**Kick-off: wooden baby crib for small homes**

Parents in small flats want one crib from birth to three years. They want to roll it from room to room, and to rock it. Dealers want it flat-packed. We plan 6,000 a year at an ex-works cost of no more than €140, to sell at about €350.

**Targets**
- Takes a standard 1200 x 600 mm mattress, with no more than 30 mm free at its side.
- EN 716 spacing: no more than 65 mm between side bars and 60 mm between bars under the mattress.
- Sides at least 300 mm above the mattress support for a newborn, and 600 mm for a child who can stand.
- The front opens, so that a parent lifts the child over an edge no higher than 700 mm.
- A child can't open it. Its releases are at least 850 mm apart, and an adult needs no more than 20 N on each.
- Carries 30 kg of child and bedding. An adult leans 300 N on the top of the back, or on the front edge when it is open. A child pushes 250 N against a bar or the closed front.
- Rolls through an 800 mm doorway.
- Rocks at least 5 degrees each way and comes back by itself.
- No more than 14 kg without the mattress.
- No packed panel larger than 1350 x 850 mm.
- For heated rooms. Any finish within a child's reach meets EN 71-3, because children chew.

**Means**
We are a mid-sized furniture works with panel saws, planers and moulders, CNC routers, drilling jigs, lathes, veneer and frame presses, edge banding, upholstery and a spray line. Regular suppliers cover timber and board, steel tube, pressed and turned metal, springs, plastic mouldings, textiles, glass, fittings and cartons.

# The design

**What the brief asks of the frame**

The heavy cases are 300 N on a long top rail, 250 N on one bar, and 250 N on the closed front, which is 125 N at each latch from the middle, but nearly all on one latch from beside it. The frame must also stay square with the front open. A newborn and a standing child need different base heights, so the base has two levels.

**Opening, rocking and timber**

| Question | Option | Outcome |
|---|---|---|
| Front | Full-height flap | About 640 mm long on a hinge about 280 mm up: it hits the floor |
| | Sliding side | Must drop over 220 mm in guides, and leaves no fixed front to brace the frame |
| | **Half-height gate, folding outward** | Hangs about 340 mm clear of the floor; the fixed half braces the frame |
| Rocking | Swinging cradle on a stand | A second frame to pay for and to get through the door |
| | **Curved runners, castors that unscrew** | One frame does both |
| Timber | Beech, about 720 kg/m³ | About 0.0216 m³ weighs 15.5 kg, over the limit even without fittings |
| | Pine | Light, but a knot can cross a 12 mm slat |
| | **Cherry, about 580 kg/m³** | 12.5 kg, about 13.2 kg with fittings |

**Three panels and two ends in a carton**

Each end is one glued unit of two posts, cap, end rail, six slats and runner. Between the ends stand the rear side, the fixed front with its gate, and the base, each a ladder of rails and slats. The largest faces are 1200 x 677 mm and 985 x 736 mm.

Eight 6.3 x 50 mm confirmats pass through the 20 mm posts and bite 30 mm into the rail ends. The rear side and fixed front each have two screws at each end, so they can't turn.

**Rails and slats under load**

- Rear top rail, 36 x 20 mm: 300 N x 1200 / 4 = 90 N·m. At the middle mortise the section modulus is about 2,050 mm³, which gives 44 MPa. Cherry bears about 85 MPa, and the slats pass part of the load to the lower rail.
- Rear slat, 24 x 12 mm, 605 mm free: 250 N at the middle gives 36 MPa with the ends held fast and 72 MPa with them free. The free case would be 88 MPa at 20 mm wide and 105 MPa at 10 mm thick, so the rear and end slats are 24 x 12 mm.
- Front and gate slats are shorter and stay at 10 mm. The front slat, 314 mm free, sees 54 MPa at worst.

**A gate that shuts with a push**

Two butt hinges carry the gate, with their pins 632 mm above the floor. It folds through 183 degrees until its top rail rests on the front slats. Folded, it stays inside the width of the runners.

A straight bolt into each post would need fewer mouldings, but nothing would tie the slim post to the gate. I put a headed stud in each front post instead. It enters a slot in the latch, and its head sits 1 mm behind the latch's end wall, so the post can bend away by only 1 mm. A sprung slider drops 6 mm past the head's tip. Drawn back 8 mm, it clears the head by 2 mm.

A 30 degree ramp lets the gate latch when pushed shut. The pushed faces of the thumb ribs are 1164 mm apart at rest and 1148 mm when drawn. The spring gives 4.7 N at rest and 9.5 N drawn. With friction I estimate 12 to 17 N at the thumb, still to be tested.

The spring's bore runs 57.5 mm in from the rail's end. The outer gate slat must stand there too, to leave no more than 65 mm beside the post. So the bore ends inside this slat, and is drilled once the gate is glued.

**Two base heights, four screws**

Ledges or hooks would make the change quicker but add fittings. I use four M5 screws through the posts into steel cross dowels, so no thread in wood is reopened. The levels are 111 mm apart. The upper one lies 200 mm below the open front edge, so a 100 mm mattress, the thickest that the instructions allow, stays about 100 mm below it. The low one can't drop much further: its rails overlap the side rails by 3 mm in plan and clear them by only 10 mm in height.

**Runners that also hold castors**

The runner rocks on a 1500 mm radius. That centre is above the whole crib, so gravity brings it back. The runner is 63 mm deep in the middle, and its tips touch at atan(363 / 1468) - acos(1495 / 1512.2) = 13.9 - 8.7 = 5.2 degrees. At 57 mm deep they would touch at 3.8 degrees. Each 36 mm deep tip holds a 14.5 mm post mortise, 6.5 mm of wood and a 15 mm castor socket. On castors the runners clear the floor by 32 mm.

The castors have brakes and are rated at 50 kg. An adult leaning at a corner puts (13 + 1 + 30) / 4 + 30.6 = 42 kg on one if the 30 kg lies evenly, but up to (13 + 1) / 4 + 30 + 30.6 = 64 kg if it is all in that corner. Castors rated above that must replace them. Whether the 20 mm runner holds their M8 stems under that load is to be tested.

**Materials and processes at 6,000 a year**

| Pieces | Material | Process | What it asks of the shape |
|---|---|---|---|
| 64 slats | Cherry | Moulded strip, sawn to length | Three sections; the strip is its own tenon, without shoulders |
| Rails | Cherry | Sawn, routed; long rails drilled in a jig | Round-cornered mortises, cheeks of about 4 mm or more |
| Posts | Cherry | Sawn, tenoned, mortised, drilled in a jig | Holes clear of mortises |
| Caps, runners | Cherry | Routed from board, rounded over | Grain lengthwise |
| Latch housings | ABS | Injection moulded | Walls of 2.5 to 3 mm, draft |
| Latch sliders | Acetal | Injection moulded in plain halves | Draft both ways from one parting plane |
| Latch springs | Spring steel | Coiled | Closed ends |

Bought parts are the screws, studs, guide pins, cross dowels, hinges, castors and their insert nuts. The cost aim decides on shoulderless slats and a base left bare under the mattress. The rest is stained and lacquered.

**Order of assembly**

1. Glue the ends and ladders, drill the latch bores, finish all but the base, then fit inserts, studs and cross dowels.
2. Fit slider and guide pin in each housing. Put springs and latches on the gate, and hinge it to the fixed front.
3. At home, join the rear side, base and front to the left end, add the right end and drive the remaining screws.
4. Screw in the castors.

**Check against the brief**

The second catches, hinge springs, stronger castors and deeper low level called for below aren't in the model that follows. All hold up its release.

| Target | Verdict |
|---|---|
| Mattress, 30 mm free | Met: 25 mm free between the side slats, but no play lengthwise between the posts. The mattress edges ride 5 mm onto the base rails, which stand 7 mm above the slats |
| Bars 65 mm, base 60 mm | Met: 87.5 - 24 = 63.5 mm between side slats, at most 64.3 mm beside the posts; 94 - 36 = 58 mm in the base |
| Sides 300 / 600 mm | Met at the upper level: 921 - 430 = 491 mm. At the low one 921 - 319 = 602 mm over the slats, but **missed** over the base rails under the mattress edges: 921 - 326 = 595 mm. The low level must drop at least 5 of the 10 mm it has |
| Open edge 700 mm | Met: 635 mm over the hinge knuckles |
| Child can't open it; releases 850 mm apart | Distance met: 1148 mm at the least. Child resistance **missed**, as the latches can be freed one after the other, and a gate left on its ramps looks shut; to be tested once both are cured |
| 20 N each | To be tested; higher while someone leans on the gate |
| 300 N on back or open front | Rails hold by calculation, at 44 and 37 MPa; their screwed ends are to be tested. The castors' rating is **missed**, with up to 64 kg on one rated at 50 kg, so stronger ones are needed; the runner's hold on their stems is to be tested |
| 250 N on bar or gate | To be tested; the rear slats reach 72 of about 85 MPa if their ends turn, and a single latch and stud must hold nearly 250 N |
| 30 kg | To be tested; 300 N on one bare base slat could reach 79 MPa, so the mattress must spread it |
| 800 mm doorway | Met: 736 mm |
| Rocks 5 degrees and returns | Met: 5.2 degrees, where the runner tips touch, and gravity brings it back |
| 14 kg | Not yet shown: about 13.2 kg, or 13.7 kg if the cherry weighs 600 kg/m³, without the second catches, hinge springs and stronger castors. Above about 615 kg/m³ it fails even so; the timber's density must be agreed with the supplier and a finished crib weighed |
| Panels 1350 x 850 mm | Met: 1200 x 677 mm and 985 x 736 mm |
| Heated rooms | Spacing and rock hold: drying from 12 to 6% moisture shrinks cherry about 1.5% across the grain, which widens the largest gap to about 64.7 mm and leaves about 5.2 degrees. Glued and screwed joints are to be tested in dry air |
| EN 71-3 | To be tested on the finish |
| €140 | Not costed; served by the slats, bare base and bought fittings. To be worked out before release, with the second catches, hinge springs and stronger castors |

**What I traded away**

- Fewer and narrower slats would save cost and about 1.2 kg. But 54 of them, 20 mm wide in the sides, would leave 80 mm there and 77 mm in the base, and the crib couldn't be sold under EN 716.
- A lower top edge would ease reaching in, but 38 mm further down the sides would stand only 564 mm above the low base's slats. The hinge rail is high too: 38 mm lower, it would let the folded gate's latches land on the lower front rail.
- The rock goes little past the 5 degrees, as a shallow one tilts a standing child less.
- Each latch is a single action. The gate twists enough to free one latch after the other, and nothing locks it open. Each latch needs a second catch that the same hand must hold off while it draws the slider, and that still shuts at a push; its price is to be worked out.
- A gate stood upright without the last push rests on its ramps, unlatched. Springs in the hinges must push its top about 30 mm out, where its weight, 15 mm inside the pins and some 150 mm above them, tips over and the gate can't pass for shut. Their strength is to be worked out, as they add to the force on the latches; whether a push at one end shuts both is to be tested.
- The parent bends further to the upper base than a higher one would ask. But 98 mm higher, a 100 mm mattress would lie almost level with the open front edge. Even so, the gate must be shut whenever the child is left.
- The base needs a helper's hand while its screws are out. All four castors must be unscrewed before the crib can rock.

design.py (build123d, millimetres) builds the pieces and their assembly, and ends with product, the parts list, where each made piece names the folder of its shop programs. Its other words: bodies: what moves as one, the first standing still; joins: how the copies of a body hold; joints: a tree, each at 0 in the pose drawn; after: joints that move first; holds_by: the pair that keeps a setting, or hand, or load; stops: copies that meet at the end of a range; rolls: how it runs on the floor; springs: their two ends; order: each copy with the way it comes from, and how far; show: about six seconds of the product at work; along: threaded on before the wire is fixed; carries: the load of its use; yearly: how many are made in a year; spec: the ratings, loads, sizes and flows of such a product.

FILE: design.py
"""Wooden rocking crib on castors, with a front gate that folds down. The gate hangs open."""
from math import radians, tan

from build123d import *

# Timber sections
THICK, EDGE_R = 20, 3
POST_W, POST_R, RAIL_H = 40, 4, 36
SLAT_W, SLAT_T, SLAT_R = 24, 10, 3.5
LONG_SLAT_T = 12
BASE_T, BASE_R = 16, 2
BASE_SLAT_W, BASE_SLAT_T = 36, 10

# Glued joints
FIT = 0.1                       # glue line, a side
SLAT_IN, BASE_SLAT_IN, CAP_SLAT_IN = 16, 10, 24     # a slat's end in a rail, a base rail, the cap
TENON_W, TENON_T, TENON_L = 24, 8, 18
FOOT_TENON_L = 14               # leaves a web of wood over the castor's socket
MORTISE_R = SLAT_R + FIT
TENON_SLOT = TENON_W + 2 * SLAT_R   # the round ends lie beyond the square tenon
GLUE_ROOM = 0.5                 # lets the posts' shoulders seat first
TENON_DEPTH, FOOT_DEPTH, CAP_SLAT_DEPTH = (length + GLUE_ROOM for length in (TENON_L, FOOT_TENON_L, CAP_SLAT_IN))

# Frame; heights from the floor to the middle of each rail
LENGTH = 1200                   # standard cot mattress, 1200 x 600; the slats enclose 1208 x 625
POST_Y, SIDE_Y, BASE_Y = 315, 318, 303
FOOT_Z, CAP_Z = 95, 925         # the posts' shoulders
LOW_Z, MID_Z, TOP_Z, END_RAIL_Z = 262, 612, 903, 347
PITCH, SIDE_SLATS, END_SLATS = 87.5, 13, 6  # gaps of 63.5, and up to 64.3 beside the posts
BASE_PITCH, BASE_SLATS = 94, 13             # gaps of 58
BASE_LEVELS = (419, 308)                    # the open edge is 200 above the upper base, the sides 602 above the low one
BASE_SLAT_UP, BASE_SCREW_DOWN = 6, 7

# Cap and runner
CAP_HALF, CAP_H, CAP_ARCH_R, CAP_EDGE_R = 350, 92, 1100, 4
CAP_TIP_R = (17, 24)            # below, above
CAP_WAVE = ((0, -2), (200, 7), (284, 0))    # lower edge: belly, hollow, start of the post's seat
RUNNER_HALF, RUNNER_H, RUNNER_TIP_H = 368, 63, 36
ROCK_R, RUNNER_BLEND_R, RUNNER_TIP_R = 1500, 150, 5     # the blend ends short of the castors' seats

# Confirmats with a wide flat head hold the frame
FRAME_SCREW = dict(d=6.3, length=50, head=15, head_h=2, key=4, clear=7, pilot=4.5)
BASE_SCREW = dict(d=5, length=50, head=9.5, head_h=2.75, key=3, clear=5.5, pilot=5.5)
PILOT_DEPTH = 34
DOWEL_D, DOWEL_L, DOWEL_HOLE, DOWEL_IN = 8, 10, 8.2, 24     # cross dowel M5, and its place from the rail's end
# Countersunk wood screws 3 x 16, their size
SCREW_D, SCREW_L, SCREW_HEAD, SCREW_CLEAR, SCREW_PILOT = 3, 16, 6, 3.4, 2.1

# Butt hinges 50 x 40, their knuckles and holes
HINGE_X, HINGE_L, LEAF_W, LEAF_T = 350, 50, 20, 1.5
KNUCKLE_D, HINGE_PIN_D, HINGE_HOLE_PITCH = 6, 3, 30
HINGE_OUT = 15                  # pin to the middle of each rail
LEAF_GAP = 1                    # between the shut leaves: the gate stops on its keepers, not on its hinges
GATE_BACK, GATE_SHUT = -3, 180  # degrees from hanging plumb

# Latch; with the gate shut, x runs from the end of its top rail toward the post, and y into the crib
WALL, DRAFT, SHUT_OFF, SOCKET_PLAY, INSIDE_R = 3, 0.6, 3, 0.3, 0.7
SOCKET_L, CHAMBER_L, SHOULDER, SEAM = 18, 21, 1, 0.5
LATCH_GAP, LATCH_SCREW_X = 2, -11   # gate to post; the screw in the socket
STROKE, RAMP = 8, 30                # the ramp's angle draws the slider as the gate is pushed shut
SLIDER_X, SLIDER_T, SLIDER_PLAY = 13.5, 2.5, 0.4    # face of its back plate, wall, play a side
NOSE_H, NOSE_LAND, NOSE_PLAY = 14, 0.5, 0.5
GUARD_W, GUARD_GAP = 22, 0.7        # closes the housing's window to fingers
TAB_W, TAB_T, TAB_DROP = 17, 3, 40
GRIP_H, GRIP_L, GRIP_Z = 8, 34, -14     # thumb rib on the tab's outer face, 18 from the post
HUB_D, HUB_BORE, HUB_IN, WEB_T = 11, 5.9, 7.5, 2
PIN_D, PIN_L, PIN_Z, PIN_BORE = 6, 50, -8, 6.8      # runs in the rail, so that the thumb can't cock the slider
SPRING_D, SPRING_WIRE, SPRING_FITTED, SPRING_FREE, SPRING_COILS = 5.5, 0.6, 26, 34, 19

# Keeper: a stud in the post, whose head hooks behind the housing's end wall and ties the post to the gate
STUD_Y, STUD_Z = -4.5, 3.5
STUD_D, STUD_IN, STUD_PILOT, STUD_KEY = 5, 15, 3.5, 2.5
STUD_COLLAR, STUD_NECK, STUD_HEAD_D, STUD_HEAD_H, STUD_TOP_D = 1, 5, 10, 5, 3
SLOT_W, SLOT_STRAIGHT = 6.6, 4      # the end wall's hole, opened sideways so that the gate latches at a push
MOUTH_H, MOUTH_Y, MOUTH_TILT, LIP_LEAD = 12, 13, 4, 1.5     # the tilt follows the gate's swing

# Twin-wheel castors with brakes
CASTOR_Y, WHEEL_D, WHEEL_W, CASTOR_W, TRAIL = 312, 50, 9, 32, 13
HOOD_R, BOSS_D, BOSS_TOP, AXLE_D = 27, 13, 53, 6
WHEEL_EDGE_R, WHEEL_RIM, WHEEL_DISH = 1.5, 3, 0.8
STEM_D, STEM_L, STEM_FLATS, STEM_HEX_H = 8, 15, 13, 4
INSERT_D, INSERT_L, INSERT_FLANGE, INSERT_DEPTH = 11, 14, 1, 15     # socket in the runner

# Sizes that follow
END_X = (LENGTH + THICK) / 2
POST_L = CAP_Z - FOOT_Z
END_RAIL_L = 2 * POST_Y - POST_W
HINGE_Y, HINGE_Z = -SIDE_Y - HINGE_OUT, MID_Z + RAIL_H / 2 + LEAF_T + LEAF_GAP / 2
GATE_Z = 2 * HINGE_Z - MID_Z    # the gate's hinge rail when shut
GATE_L = LENGTH - 2 * LATCH_GAP
LATCH_RAIL_L = GATE_L - 2 * (CHAMBER_L + WALL)
SOCKET_W, SOCKET_H, SOCKET_R = THICK + 2 * SOCKET_PLAY, RAIL_H + 2 * SOCKET_PLAY, EDGE_R + SOCKET_PLAY
CHAMBER_H = SOCKET_H - 2 * SHOULDER
HOUSING_Y = SOCKET_W / 2 + WALL
HUB_X = SLIDER_X - SLIDER_T
WINDOW_X = HUB_X - STROKE
PIN_TAIL = HUB_X + HUB_IN - PIN_L
SPRING_SEAT = PIN_TAIL - SPRING_FITTED
DOWEL_XS = [s * (LENGTH / 2 - DOWEL_IN) for s in (-1, 1)]
DOWEL_DEPTH = (BASE_T + DOWEL_L) / 2    # its floor lines the thread up with the screw
SIDE_XS = [PITCH * (i - (SIDE_SLATS - 1) / 2) for i in range(SIDE_SLATS)]
END_XS = [PITCH * (i - (END_SLATS - 1) / 2) for i in range(END_SLATS)]
BASE_XS = [BASE_PITCH * (i - (BASE_SLATS - 1) / 2) for i in range(BASE_SLATS)]
HINGE_SCREW_XS = [s * HINGE_X + t * HINGE_HOLE_PITCH / 2 for s in (-1, 1) for t in (-1, 1)]
ON_BASE = (Align.CENTER, Align.CENTER, Align.MIN)


def hole(at, along, d, depth, countersink=None):
    return dict(at=at, along=along, d=d, depth=depth, **({"countersink": countersink} if countersink else {}))


def end_pilots(screw, z=0):
    return [hole((s * LENGTH / 2, 0, z), (-s, 0, 0), screw["pilot"], PILOT_DEPTH) for s in (-1, 1)]


def post_holes(side, end):
    """side: -1 front, 1 rear. end: -1 left, 1 right. The outer face looks along -end * y."""
    rail_x, base_x = side * (SIDE_Y - POST_Y), side * (BASE_Y - POST_Y)
    screws = [(rail_x, z, FRAME_SCREW) for z in (LOW_Z, TOP_Z if side > 0 else MID_Z)]
    screws += [(base_x, z - BASE_SCREW_DOWN, BASE_SCREW) for z in BASE_LEVELS]
    holes = [hole((x, -end * THICK / 2, z - FOOT_Z), (0, end, 0), s["clear"], THICK + 3) for x, z, s in screws]
    if side < 0:    # pilot for the keeper stud
        holes.append(hole((rail_x + STUD_Y, end * THICK / 2, TOP_Z + STUD_Z - FOOT_Z), (0, -end, 0), STUD_PILOT, STUD_IN + 1))
    return holes


RAIL_HOLES = end_pilots(FRAME_SCREW)
BASE_HOLES = end_pilots(BASE_SCREW, -BASE_SCREW_DOWN)
DOWEL_HOLES = [hole((x, BASE_T / 2, -BASE_SCREW_DOWN), (0, -1, 0), DOWEL_HOLE, DOWEL_DEPTH) for x in DOWEL_XS]
HINGE_HOLES = [hole((x, 0, -RAIL_H / 2), (0, 0, 1), SCREW_PILOT, SCREW_L) for x in HINGE_SCREW_XS]
LATCH_HOLES = [hole((s * LATCH_RAIL_L / 2, 0, -PIN_Z), (-s, 0, 0), PIN_BORE, -SPRING_SEAT) for s in (-1, 1)]
LATCH_HOLES += [hole((s * (LATCH_RAIL_L / 2 + LATCH_SCREW_X), -s * THICK / 2, 0), (0, s, 0), SCREW_PILOT, SCREW_L - 1) for s in (-1, 1)]
RUNNER_HOLES = [hole((s * CASTOR_Y, 0, -RUNNER_TIP_H), (0, 0, 1), INSERT_D, INSERT_DEPTH) for s in (-1, 1)]


def drills(holes):
    """What the drills take out."""
    with BuildPart() as p:
        for h in holes:
            with Locations(Plane(h["at"], z_dir=h["along"])):
                Cylinder(h["d"] / 2, h["depth"], align=ON_BASE)
                if sink := h.get("countersink"):
                    Cone(sink / 2, h["d"] / 2, (sink - h["d"]) / 2, align=ON_BASE)
    return p.part


def mortises(face, xs, width, thick, depth):
    """A row of round-cornered mortises, sunk into a face."""
    with BuildPart() as p:
        with BuildSketch(face):
            with Locations([(x, 0) for x in xs]):
                RectangleRounded(width + 2 * FIT, thick + 2 * FIT, MORTISE_R)
        extrude(amount=-depth)
    return p.part


# End panel: x across the crib, y through the timber

def post(side, end):
    with BuildPart() as p:
        with BuildSketch():
            RectangleRounded(POST_W, THICK, POST_R)
        extrude(amount=POST_L)
        for z, length in ((-FOOT_TENON_L, FOOT_TENON_L), (POST_L, TENON_L)):
            with Locations((0, 0, z)):
                Box(TENON_W, TENON_T, length, align=ON_BASE)
        inner_edge = Plane((-side * POST_W / 2, 0, END_RAIL_Z - FOOT_Z), x_dir=(0, 0, 1), z_dir=(-side, 0, 0))
        add(mortises(inner_edge, [0], TENON_SLOT, TENON_T, TENON_DEPTH), mode=Mode.SUBTRACT)
        add(drills(post_holes(side, end)), mode=Mode.SUBTRACT)
    return p.part


def make_front_left_post():
    return post(-1, -1)


def make_front_right_post():
    return post(-1, 1)


def make_rear_left_post():
    return post(1, -1)


def make_rear_right_post():
    return post(1, 1)


def cap_outline():
    tip_z = CAP_H - CAP_ARCH_R + (CAP_ARCH_R**2 - CAP_HALF**2) ** 0.5
    belly, hollow, seat = (Vector(point) for point in CAP_WAVE)
    with BuildSketch(Plane.XZ) as s:
        with BuildLine():
            for low, bend in ((belly, (belly + hollow * 3) / 4), (seat, (seat + hollow) / 2)):
                way = (hollow.X - low.X, 0)
                TangentArc(low, bend, tangent=way)
                TangentArc(hollow, bend, tangent=-Vector(way))
            Polyline(seat, (CAP_HALF, 0), (CAP_HALF, tip_z))
            mirror(about=Plane.YZ)
            ThreePointArc((-CAP_HALF, tip_z), (0, CAP_H), (CAP_HALF, tip_z))
        make_face()
        for z, radius in zip((0, tip_z), CAP_TIP_R):
            fillet([s.vertices().sort_by_distance((x, z))[0] for x in (-CAP_HALF, CAP_HALF)], radius)
    return s.sketch


def make_cap():
    with BuildPart() as p:
        extrude(cap_outline(), THICK / 2, both=True)
        fillet(p.faces().filter_by(Axis.Y).edges(), CAP_EDGE_R)
        belly = CAP_WAVE[0][1]
        below = Plane((0, 0, belly), x_dir=(1, 0, 0), z_dir=(0, 0, -1))
        add(mortises(below, END_XS, SLAT_W, LONG_SLAT_T, CAP_SLAT_DEPTH - belly), mode=Mode.SUBTRACT)
        add(mortises(below, (-POST_Y, POST_Y), TENON_SLOT, TENON_T, TENON_DEPTH - belly), mode=Mode.SUBTRACT)
    return p.part


def runner_outline():
    """With the castors unscrewed the crib rocks on the middle arc, until a flat tip meets the floor."""
    arc_half = (ROCK_R**2 - (ROCK_R - RUNNER_H + RUNNER_TIP_H) ** 2) ** 0.5
    left, right = (-arc_half, -RUNNER_TIP_H), (arc_half, -RUNNER_TIP_H)
    tips = [(-RUNNER_HALF, -RUNNER_TIP_H), (-RUNNER_HALF, 0), (RUNNER_HALF, 0), (RUNNER_HALF, -RUNNER_TIP_H)]
    with BuildSketch(Plane.XZ) as s:
        with BuildLine():
            Polyline(left, *tips, right)
            ThreePointArc(right, (0, -RUNNER_H), left)
        make_face()
        for corners, radius in (((left, right), RUNNER_BLEND_R), (tips, RUNNER_TIP_R)):
            fillet([s.vertices().sort_by_distance(c)[0] for c in corners], radius)
    return s.sketch


def make_runner():
    with BuildPart() as p:
        extrude(runner_outline(), THICK / 2, both=True)
        fillet(p.faces().filter_by(Axis.Y).edges(), EDGE_R)
        add(mortises(Plane.XY, (-POST_Y, POST_Y), TENON_SLOT, TENON_T, FOOT_DEPTH), mode=Mode.SUBTRACT)
        add(drills(RUNNER_HOLES), mode=Mode.SUBTRACT)
    return p.part


def rail(length, slat_xs, slat_t, holes=()):
    """A rail along x with its mortises upward."""
    with BuildPart() as p:
        with BuildSketch(Plane.YZ):
            RectangleRounded(THICK, RAIL_H, EDGE_R)
        extrude(amount=length / 2, both=True)
        add(mortises(Plane.XY.offset(RAIL_H / 2), slat_xs, SLAT_W, slat_t, SLAT_IN), mode=Mode.SUBTRACT)
        if holes:
            add(drills(holes), mode=Mode.SUBTRACT)
    return p.part


def make_end_rail():
    with BuildPart() as p:
        add(rail(END_RAIL_L, END_XS, LONG_SLAT_T))
        with GridLocations(END_RAIL_L + TENON_L, 0, 2, 1):
            Box(TENON_L, TENON_T, TENON_W)
    return p.part


# Sides, gate and base

def make_rear_rail():
    return rail(LENGTH, SIDE_XS, LONG_SLAT_T, RAIL_HOLES)


def make_front_lower_rail():
    return rail(LENGTH, SIDE_XS, SLAT_T, RAIL_HOLES)


def make_front_upper_rail():
    return rail(LENGTH, SIDE_XS, SLAT_T, RAIL_HOLES + HINGE_HOLES)


def make_gate_bottom_rail():
    return rail(GATE_L, SIDE_XS, SLAT_T, HINGE_HOLES)


def make_gate_top_rail():
    return rail(LATCH_RAIL_L, SIDE_XS, SLAT_T, LATCH_HOLES)


def make_base_rail():
    with BuildPart() as p:
        with BuildSketch(Plane.YZ):
            RectangleRounded(BASE_T, RAIL_H, BASE_R)
        extrude(amount=LENGTH / 2, both=True)
        inner_face = Plane((0, BASE_T / 2, BASE_SLAT_UP), x_dir=(1, 0, 0), z_dir=(0, 1, 0))
        add(mortises(inner_face, BASE_XS, BASE_SLAT_W, BASE_SLAT_T, BASE_SLAT_IN), mode=Mode.SUBTRACT)
        add(drills(DOWEL_HOLES + BASE_HOLES), mode=Mode.SUBTRACT)
    return p.part


def slat(length, width=SLAT_W, thick=SLAT_T):
    with BuildPart() as p:
        with BuildSketch():
            RectangleRounded(width, thick, SLAT_R)
        extrude(amount=length)
    return p.part


SEAT = RAIL_H / 2 - SLAT_IN     # a mortise's floor, from the middle of its rail
BASE_SLAT_L = 2 * (BASE_Y + BASE_SLAT_IN) - BASE_T


def make_end_slat():
    return slat(CAP_Z + CAP_SLAT_IN - END_RAIL_Z - SEAT, thick=LONG_SLAT_T)


def make_rear_slat():
    return slat(TOP_Z - LOW_Z - 2 * SEAT, thick=LONG_SLAT_T)


def make_front_slat():
    return slat(MID_Z - LOW_Z - 2 * SEAT)


def make_gate_slat():
    return slat(TOP_Z - GATE_Z - 2 * SEAT)


def make_gate_end_slat():
    """The bore for the latch's spring ends in it, and is drilled once the gate is glued."""
    floor = (LATCH_RAIL_L / 2 + SPRING_SEAT - SIDE_XS[-1], 0, TOP_Z + PIN_Z - GATE_Z - SEAT)
    with BuildPart() as p:
        add(make_gate_slat())
        add(drills([hole(floor, (1, 0, 0), PIN_BORE, 2 * SLAT_W)]), mode=Mode.SUBTRACT)
    return p.part


def make_base_slat():
    return slat(BASE_SLAT_L, BASE_SLAT_W, BASE_SLAT_T)


# Latch

KEEPER = Pos(0, STUD_Y, STUD_Z) * Rot(X=-MOUTH_TILT)    # the stud's seat; it comes in along y
HOUSING_HOLE = hole((LATCH_SCREW_X, HOUSING_Y + 0.5, 0), (0, -1, 0), SCREW_CLEAR, WALL + 1, SCREW_HEAD + 1)
TAB_Y, GUARD_Z = -HOUSING_Y - GUARD_GAP, -SOCKET_H / 2 - WALL - GUARD_GAP
TAB_FACE = Plane((SLIDER_X - TAB_W / 2, TAB_Y - TAB_T, 0), z_dir=(tan(radians(SHUT_OFF)), -1, 0))


def handed(shape, end):
    """The left latch is the mirror image of the right one."""
    return shape if end > 0 else shape.mirror(Plane.XZ)


def housing_form(wall, seam=0):
    """The socket over the rail's end and the lower chamber beyond it, grown by a wall."""
    with BuildPart() as p:
        for height, side, length, taper in ((SOCKET_H, wall, -SOCKET_L, -DRAFT), (CHAMBER_H, wall - seam, CHAMBER_L + wall, DRAFT)):
            with BuildSketch(Plane.YZ):
                RectangleRounded(SOCKET_W + 2 * side, height + 2 * wall, SOCKET_R + side)
            extrude(amount=abs(length), dir=(length, 0, 0), taper=taper)
        fillet(p.edges().group_by(Axis.X)[-1], wall or INSIDE_R)
    return p.part


def housing_window():
    """The slider goes in from below, and stops at both ends of the window."""
    with BuildPart() as p:
        with BuildSketch(Plane.XY.offset(SOCKET_R - CHAMBER_H / 2)):
            with Locations((WINDOW_X, 0)):
                Rectangle(CHAMBER_L - WINDOW_X, SOCKET_W + SLIDER_PLAY, align=(Align.MIN, Align.CENTER))
        extrude(amount=-RAIL_H, taper=-DRAFT)
    return p.part


def housing_mouth():
    """Lets the stud's head through the side wall."""
    with BuildPart() as p:
        with BuildSketch(Plane.YZ.offset(SLIDER_X)):
            with Locations((MOUTH_Y, 0)):
                Rectangle(MOUTH_H, MOUTH_H, align=(Align.MIN, Align.CENTER))
        extrude(amount=CHAMBER_L, taper=-SHUT_OFF)
    return KEEPER * p.part


def housing_slot():
    """Takes the stud's neck. Its round end stops the gate; its flared, sloping lips lead the head in behind the wall."""
    with BuildPart() as p:
        with BuildSketch(Plane.YZ.offset(CHAMBER_L)) as s:
            side = [(-STUD_D / 2, SLOT_W / 2), (SLOT_STRAIGHT, SLOT_W / 2), (MOUTH_Y, MOUTH_H / 2)]
            Polygon(*[(y, -z) for y, z in side], *reversed(side), align=None)
            fillet(s.vertices().group_by(Axis.X)[0], STUD_D / 2)
        extrude(amount=WALL)
        with BuildSketch():
            Polygon((CHAMBER_L, SLOT_STRAIGHT), (CHAMBER_L + LIP_LEAD, MOUTH_Y), (CHAMBER_L, MOUTH_Y), align=None)
        extrude(amount=MOUTH_H / 2, both=True)
    return KEEPER * p.part


def latch_housing(end):
    with BuildPart() as p:
        add(housing_form(WALL, SEAM))
        add([housing_form(0), housing_window(), drills([HOUSING_HOLE])], mode=Mode.SUBTRACT)
        add([handed(housing_mouth(), end), handed(housing_slot(), end)], mode=Mode.SUBTRACT)
    return p.part


def make_left_latch_housing():
    return latch_housing(-1)


def make_right_latch_housing():
    return latch_housing(1)


def slider_nose(wall=0):
    """Its flat side holds the stud's head, and its ramp rides over it. With a wall: the pocket that cores it."""
    flat, side = STUD_Y + STUD_HEAD_D / 2 + NOSE_PLAY, SOCKET_W / 2 - SLIDER_PLAY
    ramp = Plane((CHAMBER_L, flat + NOSE_LAND, 0), z_dir=(1, tan(radians(RAMP)), 0))
    with BuildPart() as p:
        with BuildSketch(Plane.YZ.offset(SLIDER_X - wall)):
            with Locations(((flat + side) / 2, STUD_Z)):
                Rectangle(side - flat - 2 * wall, NOSE_H - 2 * wall)
        extrude(amount=CHAMBER_L - SLIDER_X, taper=DRAFT)
        split(bisect_by=ramp.offset(-wall), keep=Keep.BOTTOM)
    return p.part

def slider_hollows():
    return slider_nose(SLIDER_T) + drills([hole((HUB_X, 0, PIN_Z), (1, 0, 0), HUB_BORE, HUB_IN, PIN_BORE)])


def slider_tab():
    """A plate on the housing's outer side that hangs below it, with the thumb rib along its inboard edge."""
    with BuildPart() as p:
        with BuildSketch(Plane.YZ.offset(SLIDER_X)):
            with Locations((TAB_Y, RAIL_H / 2)):
                Rectangle(2 * TAB_T, 2 * TAB_DROP, align=(Align.MAX, Align.MAX))
        extrude(amount=TAB_W, both=True, taper=DRAFT)
        with BuildSketch(Plane.XZ):
            with Locations((SLIDER_X, 0)):
                SlotOverall(2 * TAB_DROP, TAB_W, rotation=90)
        extrude(amount=RAIL_H, mode=Mode.INTERSECT)
        split(bisect_by=TAB_FACE, keep=Keep.BOTTOM)
        with BuildSketch(Plane.YZ.offset(SLIDER_X - TAB_W / 2)):
            with BuildLine():
                ends = [(TAB_Y - TAB_T / 2, GRIP_Z + s * GRIP_L / 2) for s in (-1, 1)]
                ThreePointArc(ends[0], (TAB_Y - TAB_T - GRIP_H, GRIP_Z), ends[1])
                Line(*ends)
            make_face()
        extrude(amount=TAB_T, dir=(1, 0, 0))
    return p.part

def latch_slider(end):
    """A back plate that runs in the chamber, with the nose, a hub for the guide pin, the guard and the tab."""
    middle, width = Plane.YZ.offset(SLIDER_X), SOCKET_W - 2 * SLIDER_PLAY
    with BuildPart() as p:
        with BuildSketch(middle):
            RectangleRounded(width, CHAMBER_H - 2 * SLIDER_PLAY, EDGE_R)
            Rectangle(width, SLIDER_T / 2 - GUARD_Z, align=(Align.CENTER, Align.MAX))
        extrude(amount=-SLIDER_T)
        with BuildSketch(middle):
            with Locations((0, PIN_Z)):
                Circle(HUB_D / 2)
                Rectangle(WEB_T, PIN_Z - GUARD_Z + SLIDER_T / 2, align=(Align.CENTER, Align.MAX))
        extrude(amount=CHAMBER_L - SLIDER_X, taper=DRAFT)
        with BuildSketch(middle):
            with Locations((GUARD_W / 2, GUARD_Z)):
                Rectangle(GUARD_W / 2 - TAB_Y + TAB_T / 2, SLIDER_T, align=(Align.MAX, Align.MAX))
        extrude(amount=CHAMBER_L + WALL - SLIDER_X, both=True, taper=DRAFT)
        add([slider_nose(), slider_tab()])
        add(slider_hollows(), mode=Mode.SUBTRACT)
    return handed(p.part, end)


def make_left_latch_slider():
    return latch_slider(-1)


def make_right_latch_slider():
    return latch_slider(1)


def make_latch_spring():
    with BuildPart() as p:
        Cylinder(SPRING_D / 2, SPRING_FITTED, align=ON_BASE)
        Hole(SPRING_D / 2 - SPRING_WIRE)
    return p.part


# Bought parts

def shank(d, length):
    """The outline of a pointed screw below its head."""
    return [(0, -length), (d / 4, -length), (d / 2, d / 2 - length)]


def socket_screw(outline, key):
    """Revolved from an outline that ends at the middle of the head."""
    with BuildPart() as p:
        with BuildSketch(Plane.XZ):
            Polygon(*outline, align=None)
        revolve()
        with BuildSketch(Plane.XY.offset(outline[-1][1])):
            RegularPolygon(key / 2, 6, major_radius=False)
        extrude(amount=-0.7 * key, mode=Mode.SUBTRACT)
    return p.part


def button_head(d, length, head, head_h, key, **_):
    with BuildPart() as p:
        add(socket_screw([*shank(d, length), (d / 2, 0), (head / 2, 0), (head / 2, head_h), (0, head_h)], key))
        fillet(p.faces().sort_by(Axis.Z)[-1].outer_wire().edges(), 0.8 * head_h)
    return p.part


def make_frame_screw():
    return button_head(**FRAME_SCREW)


def make_base_screw():
    return button_head(**BASE_SCREW)


def make_keeper_stud():
    """From the post's face: collar, neck, and a head that is coned like the slider's ramp."""
    neck, head, under = STUD_D / 2, STUD_HEAD_D / 2, STUD_COLLAR + STUD_NECK
    top = under + STUD_HEAD_H
    rim = top - (head - STUD_TOP_D / 2) * tan(radians(RAMP))
    return socket_screw([*shank(STUD_D, STUD_IN), (neck, 0), (head, 0), (head, STUD_COLLAR), (neck, STUD_COLLAR), (neck, under),
                         (head - 0.5, under), (head, under + 0.5), (head, rim), (STUD_TOP_D / 2, top), (0, top)], STUD_KEY)


def make_wood_screw():
    with BuildPart() as p:
        with BuildSketch(Plane.XZ):
            Polygon(*shank(SCREW_D, SCREW_L), (SCREW_D / 2, (SCREW_D - SCREW_HEAD) / 2), (SCREW_HEAD / 2, 0), (0, 0), align=None)
        revolve()
        with PolarLocations(0, 2, angular_range=180):
            Box(SCREW_D, SCREW_D / 4, 0.8 * SCREW_D, mode=Mode.SUBTRACT)
    return p.part


def make_cross_dowel():
    """Its thread lies along z, and its slotted end looks along y."""
    with BuildPart() as p:
        Cylinder(DOWEL_D / 2, DOWEL_L, rotation=(90, 0, 0))
        Hole(BASE_SCREW["d"] / 2)
        with Locations((0, DOWEL_L / 2)):
            Box(1, 2, DOWEL_D, mode=Mode.SUBTRACT)
    return p.part


def make_guide_pin():
    with BuildPart() as p:
        Cylinder(PIN_D / 2, PIN_L, align=ON_BASE)
        chamfer(p.edges().filter_by(GeomType.CIRCLE), PIN_D / 10)
    return p.part


def hinge_leaf(way, knuckles):
    """The pin lies along x, just above the leaf's upper face."""
    pitch = HINGE_L / 5
    with BuildPart() as p:
        with Locations((0, way * LEAF_W / 2, -(LEAF_T + LEAF_GAP) / 2)):
            Box(HINGE_L, LEAF_W, LEAF_T)
        with GridLocations(2 * pitch, 0, 5 - knuckles, 1):
            Box(pitch + 0.2, KNUCKLE_D + 0.6, KNUCKLE_D, mode=Mode.SUBTRACT)
        with GridLocations(2 * pitch, 0, knuckles, 1):
            Cylinder(KNUCKLE_D / 2, pitch - 0.2, rotation=(0, 90, 0))
        with Locations((0, way * HINGE_OUT, -LEAF_GAP / 2)), GridLocations(HINGE_HOLE_PITCH, 0, 2, 1):
            CounterSinkHole(SCREW_CLEAR / 2, SCREW_HEAD / 2, counter_sink_angle=90)
    return p.part


def make_hinge_fixed_leaf():
    with BuildPart() as p:
        add(hinge_leaf(1, 3))
        Cylinder(HINGE_PIN_D / 2, HINGE_L, rotation=(0, 90, 0))
    return p.part


def make_hinge_gate_leaf():
    with BuildPart() as p:
        add(hinge_leaf(-1, 2))
        Cylinder(HINGE_PIN_D / 2 + 0.05, HINGE_L, rotation=(0, 90, 0), mode=Mode.SUBTRACT)
    return p.part


COLLAR_TOP = FOOT_Z - RUNNER_TIP_H - INSERT_FLANGE
AXLE = (-TRAIL, 0, WHEEL_D / 2)


def make_insert_nut():
    with BuildPart() as p:
        Cylinder(INSERT_D / 2 + 2, INSERT_FLANGE, align=ON_BASE)
        Cylinder(INSERT_D / 2, INSERT_FLANGE + INSERT_L, align=ON_BASE)     # its barbs bite 0.5 deeper into the wood
        Hole(STEM_D / 2)
    return p.part


def swivel_pin(play=0):
    with BuildPart() as p:
        with Locations((0, 0, WHEEL_D / 2 + 4)):
            Cylinder(STEM_D / 2 + play, BOSS_TOP - WHEEL_D / 2 - 4, align=ON_BASE)
            Cylinder(STEM_D / 2 + 0.6 + play, 2 + 2 * play)     # retaining ring
    return p.part


def make_castor_stem():
    with BuildPart() as p:
        add(swivel_pin())
        with BuildSketch(Plane.XY.offset(BOSS_TOP)):
            RegularPolygon(STEM_FLATS / 2, 6, major_radius=False)
        extrude(amount=STEM_HEX_H)
        with Locations((0, 0, BOSS_TOP)):
            Cylinder(STEM_D / 2 + 1, COLLAR_TOP - BOSS_TOP, align=ON_BASE)
            Cylinder(STEM_D / 2, COLLAR_TOP - BOSS_TOP + STEM_L, align=ON_BASE)
    return p.part


def make_castor_hood():
    with BuildPart() as p:
        with BuildSketch(Plane(AXLE, x_dir=(1, 0, 0), z_dir=(0, -1, 0))):
            Circle(HOOD_R)
            Circle(WHEEL_D / 2 + 0.6, mode=Mode.SUBTRACT)
            with Locations((0, -WHEEL_D / 4)):
                Rectangle(2 * HOOD_R, HOOD_R, align=(Align.CENTER, Align.MAX), mode=Mode.SUBTRACT)
        extrude(amount=CASTOR_W / 2 - 1, both=True)
        with Locations(Pos(AXLE) * Pos(Z=2)):
            Cylinder(WHEEL_D / 2 - 0.5, BOSS_D - 1, rotation=(90, 0, 0))
        with Locations(Pos(AXLE) * Pos(X=-HOOD_R - 4)):     # brake pedal
            Box(10, BOSS_D, 3)
        with Locations((0, 0, WHEEL_D / 2)):
            Cylinder(BOSS_D / 2, BOSS_TOP - WHEEL_D / 2, align=ON_BASE)
        add(swivel_pin(0.05), mode=Mode.SUBTRACT)
        with Locations(AXLE):
            Cylinder(AXLE_D / 2 + 0.1, CASTOR_W, rotation=(90, 0, 0), mode=Mode.SUBTRACT)
    return p.part


def make_castor_wheels():
    with BuildPart() as p:
        with BuildSketch(Plane.XZ.offset(CASTOR_W / 2)):
            Circle(WHEEL_D / 2)
        extrude(amount=-WHEEL_W)
        fillet(p.edges().filter_by(GeomType.CIRCLE), WHEEL_EDGE_R)
        with BuildSketch(Plane.XZ.offset(CASTOR_W / 2)):
            Circle(WHEEL_D / 2 - WHEEL_RIM)
        extrude(amount=-WHEEL_DISH, mode=Mode.SUBTRACT)
        mirror(about=Plane.XZ)
        Cylinder(AXLE_D / 2, CASTOR_W - WHEEL_W, rotation=(90, 0, 0))
    return p.part


# Places
ENDS = [Pos(s * END_X, 0, 0) * Rot(Z=90) for s in (-1, 1)]
FLIP = Rot(X=180)
GATE = Pos(0, HINGE_Y, HINGE_Z) * FLIP * Pos(0, HINGE_OUT, -HINGE_Z)    # the shut gate's plane, folded down
LATCHES = [GATE * Rot(Z=turn) * Pos(LATCH_RAIL_L / 2, 0, TOP_Z) for turn in (180, 0)]
STUDS = [Pos(s * LENGTH / 2, STUD_Y - SIDE_Y, TOP_Z + STUD_Z) * Rot(Y=-90 * s) for s in (-1, 1)]
CASTORS = [(s * END_X, t * CASTOR_Y) for s in (-1, 1) for t in (-1, 1)]
RAIL_ENDS = [(SIDE_Y, LOW_Z), (SIDE_Y, TOP_Z), (-SIDE_Y, LOW_Z), (-SIDE_Y, MID_Z)]
BASE_Z = BASE_LEVELS[0]
BASE_RAILS = [Rot(Z=turn) * Pos(0, -BASE_Y, BASE_Z) for turn in (0, 180)]
BASE_ENDS = [(t * BASE_Y, BASE_Z - BASE_SCREW_DOWN) for t in (-1, 1)]


def screw_places(rail_ends):
    return [Pos(s * (LENGTH / 2 + THICK), y, z) * Rot(Y=90 * s) for s in (-1, 1) for y, z in rail_ends]


def on_pin_axis(x):
    return [at * Pos(x, 0, PIN_Z) * Rot(Y=90) for at in LATCHES]


if __name__ == "__main__":
    cap, runner, end_rail, rear_rail, base_rail = make_cap(), make_runner(), make_end_rail(), make_rear_rail(), make_base_rail()
    end_slat, rear_slat, front_slat = make_end_slat(), make_rear_slat(), make_front_slat()
    gate_slat, gate_end_slat, base_slat = make_gate_slat(), make_gate_end_slat(), make_base_slat()
    pin, spring, stud, dowel = make_guide_pin(), make_latch_spring(), make_keeper_stud(), make_cross_dowel()
    frame_screw, base_screw, wood_screw = make_frame_screw(), make_base_screw(), make_wood_screw()
    fixed_leaf, gate_leaf = make_hinge_fixed_leaf(), make_hinge_gate_leaf()
    insert, stem, hood, wheels = make_insert_nut(), make_castor_stem(), make_castor_hood(), make_castor_wheels()
    assembly = Compound(children=[
        ENDS[0] * Pos(-POST_Y, 0, FOOT_Z) * make_front_left_post(),  # Front left post-1
        ENDS[0] * Pos(POST_Y, 0, FOOT_Z) * make_rear_left_post(),  # Rear left post-1
        ENDS[1] * Pos(-POST_Y, 0, FOOT_Z) * make_front_right_post(),  # Front right post-1
        ENDS[1] * Pos(POST_Y, 0, FOOT_Z) * make_rear_right_post(),  # Rear right post-1
        *[end * Pos(Z=CAP_Z) * cap for end in ENDS],  # Cap
        *[end * Pos(Z=FOOT_Z) * runner for end in ENDS],  # Runner
        *[end * Pos(Z=END_RAIL_Z) * end_rail for end in ENDS],  # End rail
        *[end * Pos(x, 0, END_RAIL_Z + SEAT) * end_slat for end in ENDS for x in END_XS],  # End slat
        Pos(0, SIDE_Y, LOW_Z) * rear_rail,  # Rear rail-1
        Pos(0, SIDE_Y, TOP_Z) * FLIP * rear_rail,  # Rear rail-2
        *[Pos(x, SIDE_Y, LOW_Z + SEAT) * rear_slat for x in SIDE_XS],  # Rear slat
        Pos(0, -SIDE_Y, LOW_Z) * make_front_lower_rail(),  # Front lower rail-1
        Pos(0, -SIDE_Y, MID_Z) * FLIP * make_front_upper_rail(),  # Front upper rail-1
        *[Pos(x, -SIDE_Y, LOW_Z + SEAT) * front_slat for x in SIDE_XS],  # Front slat
        GATE * Pos(Z=GATE_Z) * make_gate_bottom_rail(),  # Gate bottom rail-1
        GATE * Pos(Z=TOP_Z) * FLIP * make_gate_top_rail(),  # Gate top rail-1
        *[GATE * Pos(x, 0, GATE_Z + SEAT) * gate_slat for x in SIDE_XS[1:-1]],  # Gate slat
        *[GATE * Rot(Z=turn) * Pos(SIDE_XS[-1], 0, GATE_Z + SEAT) * gate_end_slat for turn in (180, 0)],  # Gate end slat
        *[at * base_rail for at in BASE_RAILS],  # Base rail
        *[Pos(x, BASE_SLAT_L / 2, BASE_Z + BASE_SLAT_UP) * Rot(X=90) * base_slat for x in BASE_XS],  # Base slat
        *[at * frame_screw for at in screw_places(RAIL_ENDS)],  # Frame screw
        *[at * base_screw for at in screw_places(BASE_ENDS)],  # Base screw
        *[at * Pos(x, 0, -BASE_SCREW_DOWN) * Rot(Y=90) * dowel for at in BASE_RAILS for x in DOWEL_XS],  # Cross dowel
        *[Pos(s * HINGE_X, HINGE_Y, HINGE_Z) * fixed_leaf for s in (-1, 1)],  # Hinge fixed leaf
        *[Pos(s * HINGE_X, HINGE_Y, HINGE_Z) * gate_leaf for s in (-1, 1)],  # Hinge gate leaf
        *[Pos(x, HINGE_Y + s * HINGE_OUT, HINGE_Z - LEAF_GAP / 2) * wood_screw for s in (1, -1) for x in HINGE_SCREW_XS],  # Wood screw
        LATCHES[0] * make_left_latch_housing(),  # Left latch housing-1
        LATCHES[1] * make_right_latch_housing(),  # Right latch housing-1
        *[at * Pos(LATCH_SCREW_X, HOUSING_Y) * Rot(X=-90) * wood_screw for at in LATCHES],  # Wood screw
        LATCHES[0] * make_left_latch_slider(),  # Left latch slider-1
        LATCHES[1] * make_right_latch_slider(),  # Right latch slider-1
        *[at * pin for at in on_pin_axis(PIN_TAIL)],  # Guide pin
        *[at * stud for at in STUDS],  # Keeper stud
        *[at * spring for at in on_pin_axis(SPRING_SEAT)],  # Latch spring
        *[Pos(x, y, COLLAR_TOP) * insert for x, y in CASTORS],  # Insert nut
        *[Pos(x, y) * stem for x, y in CASTORS],  # Castor stem
        *[Pos(x, y) * hood for x, y in CASTORS],  # Castor hood
        *[Pos(x, y) * Pos(AXLE) * wheels for x, y in CASTORS],  # Castor wheels
    ])


def copies(name, count, first=1):
    return [f"{name}-{i}" for i in range(first, first + count)]


def made(name, material, finish):
    return {"folder": name.lower().replace(" ", "_"), "material": material, "finish": finish}


def thread(d, pitch, start, end, male=True):
    return {"male": male, "d": d, "pitch": pitch, "from": [0, 0, start], "to": [0, 0, end]}


def steel_part(name, *threads):
    return {"bought": name, "material": "steel", "finish": "zinc steel", "threads": list(threads)}


def put(names, way, travel):
    return {"put": names, "from": way, "travel": travel}


def ladder(name, first, slats, second, way, *more):
    return {"group": name, "steps": [{"put": [first]}, put(slats, way, 30), put([second], way, 30), *more]}


TIMBER = "cherry"
STAIN = "#802f34 stained wood"
HINGE = {"bought": "butt hinge 50 x 40, brass-plated", "material": "steel", "finish": "brass"}
CASTOR = "twin-wheel swivel castor 50 with brake, M8 x 15 stem, 50 kg"
HANDS = ((1, "left", -1), (2, "right", 1))
UP, DOWN = [0, 0, 1], [0, 0, -1]
LADDERS = {"rear side": ("Rear rail-1", copies("Rear slat", SIDE_SLATS), "Rear rail-2"),
           "fixed front": ("Front lower rail-1", copies("Front slat", SIDE_SLATS), "Front upper rail-1"),
           "gate": ("Gate bottom rail-1", copies("Gate slat", SIDE_SLATS - 2) + copies("Gate end slat", 2), "Gate top rail-1"),
           "base": ("Base rail-1", copies("Base slat", BASE_SLATS), "Base rail-2"),
           "left": ("End rail-1", copies("End slat", END_SLATS), "Cap-1"),
           "right": ("End rail-2", copies("End slat", END_SLATS, END_SLATS + 1), "Cap-2")}
DRAWN = {"left latch": STROKE, "right latch": STROKE}
SHOT = dict.fromkeys(DRAWN, 0)
RIDING = dict.fromkeys(DRAWN, STUD_HEAD_H + 1.4)    # the noses pass over the studs' heads

product = {
    "name": "Wooden rocking crib with fold-down gate",
    "yearly": 6000,
    "pieces": {
        **{name: made(name, TIMBER, STAIN) for name in (
            "Front left post", "Rear left post", "Front right post", "Rear right post", "Cap", "Runner", "End rail", "End slat",
            "Rear rail", "Rear slat", "Front lower rail", "Front upper rail", "Front slat",
            "Gate bottom rail", "Gate top rail", "Gate slat", "Gate end slat")},
        **{name: made(name, TIMBER, "#f0cdb4 wood") for name in ("Base rail", "Base slat")},
        **{name: made(name, "ABS", "#6e5655 plastic") for name in ("Left latch housing", "Right latch housing")},
        **{name: made(name, "acetal (POM)", "#6e5655 plastic") for name in ("Left latch slider", "Right latch slider")},
        "Latch spring": made("Latch spring", "spring steel", "steel"),
        "Guide pin": {"bought": f"ISO2338 {PIN_D}x{PIN_L}"},
        "Keeper stud": steel_part(f"collared keyhole screw for wood {STUD_D} x {STUD_IN}, head {STUD_HEAD_D}", thread(STUD_D, -2.2, 0, -STUD_IN)),
        "Frame screw": steel_part("confirmat screw {d} x {length}, flat head {head}, hexagon socket {key}".format(**FRAME_SCREW),
                                  thread(FRAME_SCREW["d"], -3, -10, -FRAME_SCREW["length"])),
        "Base screw": {"bought": "ISO7380 M{d}x{length}".format(**BASE_SCREW), "finish": "zinc steel"},
        "Cross dowel": steel_part(f"cross dowel M5, {DOWEL_D} x {DOWEL_L}", thread(BASE_SCREW["d"], 0.8, -DOWEL_D / 2, DOWEL_D / 2, male=False)),
        "Wood screw": {"bought": f"WOOD {SCREW_D}x{SCREW_L}"},
        "Hinge fixed leaf": HINGE,
        "Hinge gate leaf": HINGE,
        "Insert nut": steel_part(f"flanged knock-in insert nut for wood, barbed, M8 x {INSERT_FLANGE + INSERT_L}",
                                 thread(STEM_D, 1.25, 0, INSERT_FLANGE + INSERT_L, male=False)),
        "Castor stem": steel_part(CASTOR, thread(STEM_D, 1.25, COLLAR_TOP, COLLAR_TOP + STEM_L)),
        "Castor hood": {"bought": CASTOR, "material": "PA6", "finish": "black plastic"},
        "Castor wheels": {"bought": CASTOR, "material": "PA6", "finish": "black plastic"},
    },
    "bodies": {
        "frame": ["Runner-1"],
        "gate": ["Gate bottom rail-1", "Gate top rail-1", *LADDERS["gate"][1], *copies("Hinge gate leaf", 2),
                 *copies("Wood screw", 6, 5), "Left latch housing-1", "Right latch housing-1", *copies("Latch spring", 2)],
        **{f"{hand} bolt": [f"Guide pin-{i}", f"{hand.title()} latch slider-1"] for i, hand, _ in HANDS},
        **{f"hood {i}": [f"Castor hood-{i}"] for i in range(1, 5)},
        **{f"wheels {i}": [f"Castor wheels-{i}"] for i in range(1, 5)},
    },
    "joins": [
        *[[slat_name, rail_name, "glue"] for first, slats, second in LADDERS.values() for slat_name in slats for rail_name in (first, second)],
        *[[f"{side} {hand} post-1", f"{other}-{i}", "glue"]
          for i, hand, _ in HANDS for side in ("Front", "Rear") for other in ("Cap", "End rail", "Runner")],
        *[[f"Guide pin-{i}", f"{hand.title()} latch slider-1", "press"] for i, hand, _ in HANDS],
        *[[nut, f"Runner-{i}", "press"] for i in (1, 2) for nut in copies("Insert nut", 2, 2 * i - 1)],
    ],
    "joints": [
        {"name": "gate", "type": "hinge", "on": "frame", "moves": "gate", "at": [0, HINGE_Y, HINGE_Z], "axis": [-1, 0, 0],
         "range": [GATE_BACK, GATE_SHUT], "after": DRAWN, "holds_by": "hand"},
        *[{"name": f"{hand} latch", "type": "slide", "on": "gate", "moves": f"{hand} bolt",
           "at": on_pin_axis(0)[i - 1].position, "axis": [-s, 0, 0], "range": [0, STROKE]} for i, hand, s in HANDS],
        *[{"name": f"swivel {i}", "type": "hinge", "on": "frame", "moves": f"hood {i}", "at": [x, y, BOSS_TOP], "axis": UP}
          for i, (x, y) in enumerate(CASTORS, 1)],
        *[{"name": f"wheel {i}", "type": "hinge", "on": f"hood {i}", "moves": f"wheels {i}",
           "at": [x - TRAIL, y, WHEEL_D / 2], "axis": [0, 1, 0]} for i, (x, y) in enumerate(CASTORS, 1)],
    ],
    "stops": [
        {"joint": "gate", "at": GATE_BACK, "between": ["Gate top rail-1", "Front slat-1"]},
        *[{"joint": "gate", "at": GATE_SHUT, "between": [f"{hand.title()} latch housing-1", f"Keeper stud-{i}"]} for i, hand, _ in HANDS],
        *[{"joint": f"{hand} latch", "at": at, "between": [f"{hand.title()} latch slider-1", f"{hand.title()} latch housing-1"]}
          for i, hand, _ in HANDS for at in (0, STROKE)],
    ],
    "springs": [{"copy": f"Latch spring-{i}", "from": ["gate", on_pin_axis(SPRING_SEAT)[i - 1].position],
                 "to": [f"{hand} bolt", on_pin_axis(PIN_TAIL)[i - 1].position]} for i, hand, _ in HANDS],

    "rolls": {"along": [1, 0, 0], "wheels": [[f"wheel {i}", f"Castor wheels-{i}"] for i in range(1, 5)]},

    # The glued panels, but for the base, are stained and lacquered before any hardware goes on
    "order": [
        *[{"group": f"{hand} end", "steps": [
            {"put": [f"End rail-{i}"]}, put(LADDERS[hand][1], UP, 30),
            put([f"Front {hand} post-1"], [0, -1, 0], 40), put([f"Rear {hand} post-1"], [0, 1, 0], 40),
            put([f"Cap-{i}"], UP, 40), put([f"Runner-{i}"], DOWN, 40), put(copies("Insert nut", 2, 2 * i - 1), DOWN, 40),
            put([f"Keeper stud-{i}"], [-s, 0, 0], 25)]}
          for i, hand, s in HANDS],
        *[{"group": f"{hand} latch", "steps": [
            {"put": [f"{hand.title()} latch housing-1"]}, put([f"{hand.title()} latch slider-1"], UP, 50),
            put([f"Guide pin-{i}"], [-s, 0, 0], 50)]}
          for i, hand, s in HANDS],
        ladder("rear side", *LADDERS["rear side"], UP),
        ladder("base", *LADDERS["base"], [0, 1, 0], put(copies("Cross dowel", 2), [0, 1, 0], 20), put(copies("Cross dowel", 2, 3), [0, -1, 0], 20)),
        ladder("gate", *LADDERS["gate"], DOWN, *[step for i, hand, s in HANDS for step in (
            put([f"Latch spring-{i}"], [s, 0, 0], 70), put([f"@{hand} latch"], [s, 0, 0], 50), put([f"Wood screw-{8 + i}"], [0, -s, 0], 25))]),
        ladder("front", *LADDERS["fixed front"], UP, put(["@gate"], [0, -1, 0], 50),
               *[put([f"Hinge fixed leaf-{i}", f"Hinge gate leaf-{i}"], UP, 20) for i in (1, 2)], put(copies("Wood screw", 8), UP, 25)),
        {"put": ["@left end"]},
        put(["@rear side"], [1, 0, 0], 50), put(copies("Frame screw", 2), [-1, 0, 0], 60),
        put(["@base"], [1, 0, 0], 1300), put(copies("Base screw", 2), [-1, 0, 0], 60),
        put(["@front"], [0, -1, 0], 80), put(copies("Frame screw", 2, 3), [-1, 0, 0], 60),
        put(["@right end"], [1, 0, 0], 50), put(copies("Frame screw", 4, 5) + copies("Base screw", 2, 3), [1, 0, 0], 60),
        *[put([f"Castor {part}-{i}" for part in ("stem", "hood", "wheels")], DOWN, 40) for i in range(1, 5)],
    ],
    "show": [
        {"move": {"gate": GATE_SHUT - 4}, "seconds": 1.5}, {"move": {"gate": GATE_SHUT - 1.6, **RIDING}, "seconds": 0.4},
        {"move": {"gate": GATE_SHUT}, "seconds": 0.3}, {"move": SHOT, "seconds": 0.2},
        {"move": {"roll": 250}, "seconds": 1.5},
        {"move": DRAWN, "seconds": 0.4}, {"move": {"gate": 0}, "seconds": 1.5}, {"move": SHOT, "seconds": 0.3},
    ],
    "carries": [{"on": copies("Base slat", BASE_SLATS), "newtons": 300}],
    "spec": {"loads": [{"on": "Rear rail-2", "newtons": 300, "way": DOWN, "at": [0, SIDE_Y, TOP_Z + RAIL_H / 2]},
                       {"on": "Rear slat-7", "newtons": 250, "way": [0, 1, 0], "at": [0, SIDE_Y - SLAT_T / 2, (LOW_Z + TOP_Z) / 2]},
                       # half of 250 N that a child leans on the shut gate
                       {"on": "Keeper stud-1", "newtons": 125, "way": [0, -1, 0], "at": (STUDS[0] * Pos(Z=STUD_NECK + 2)).position}]},
}
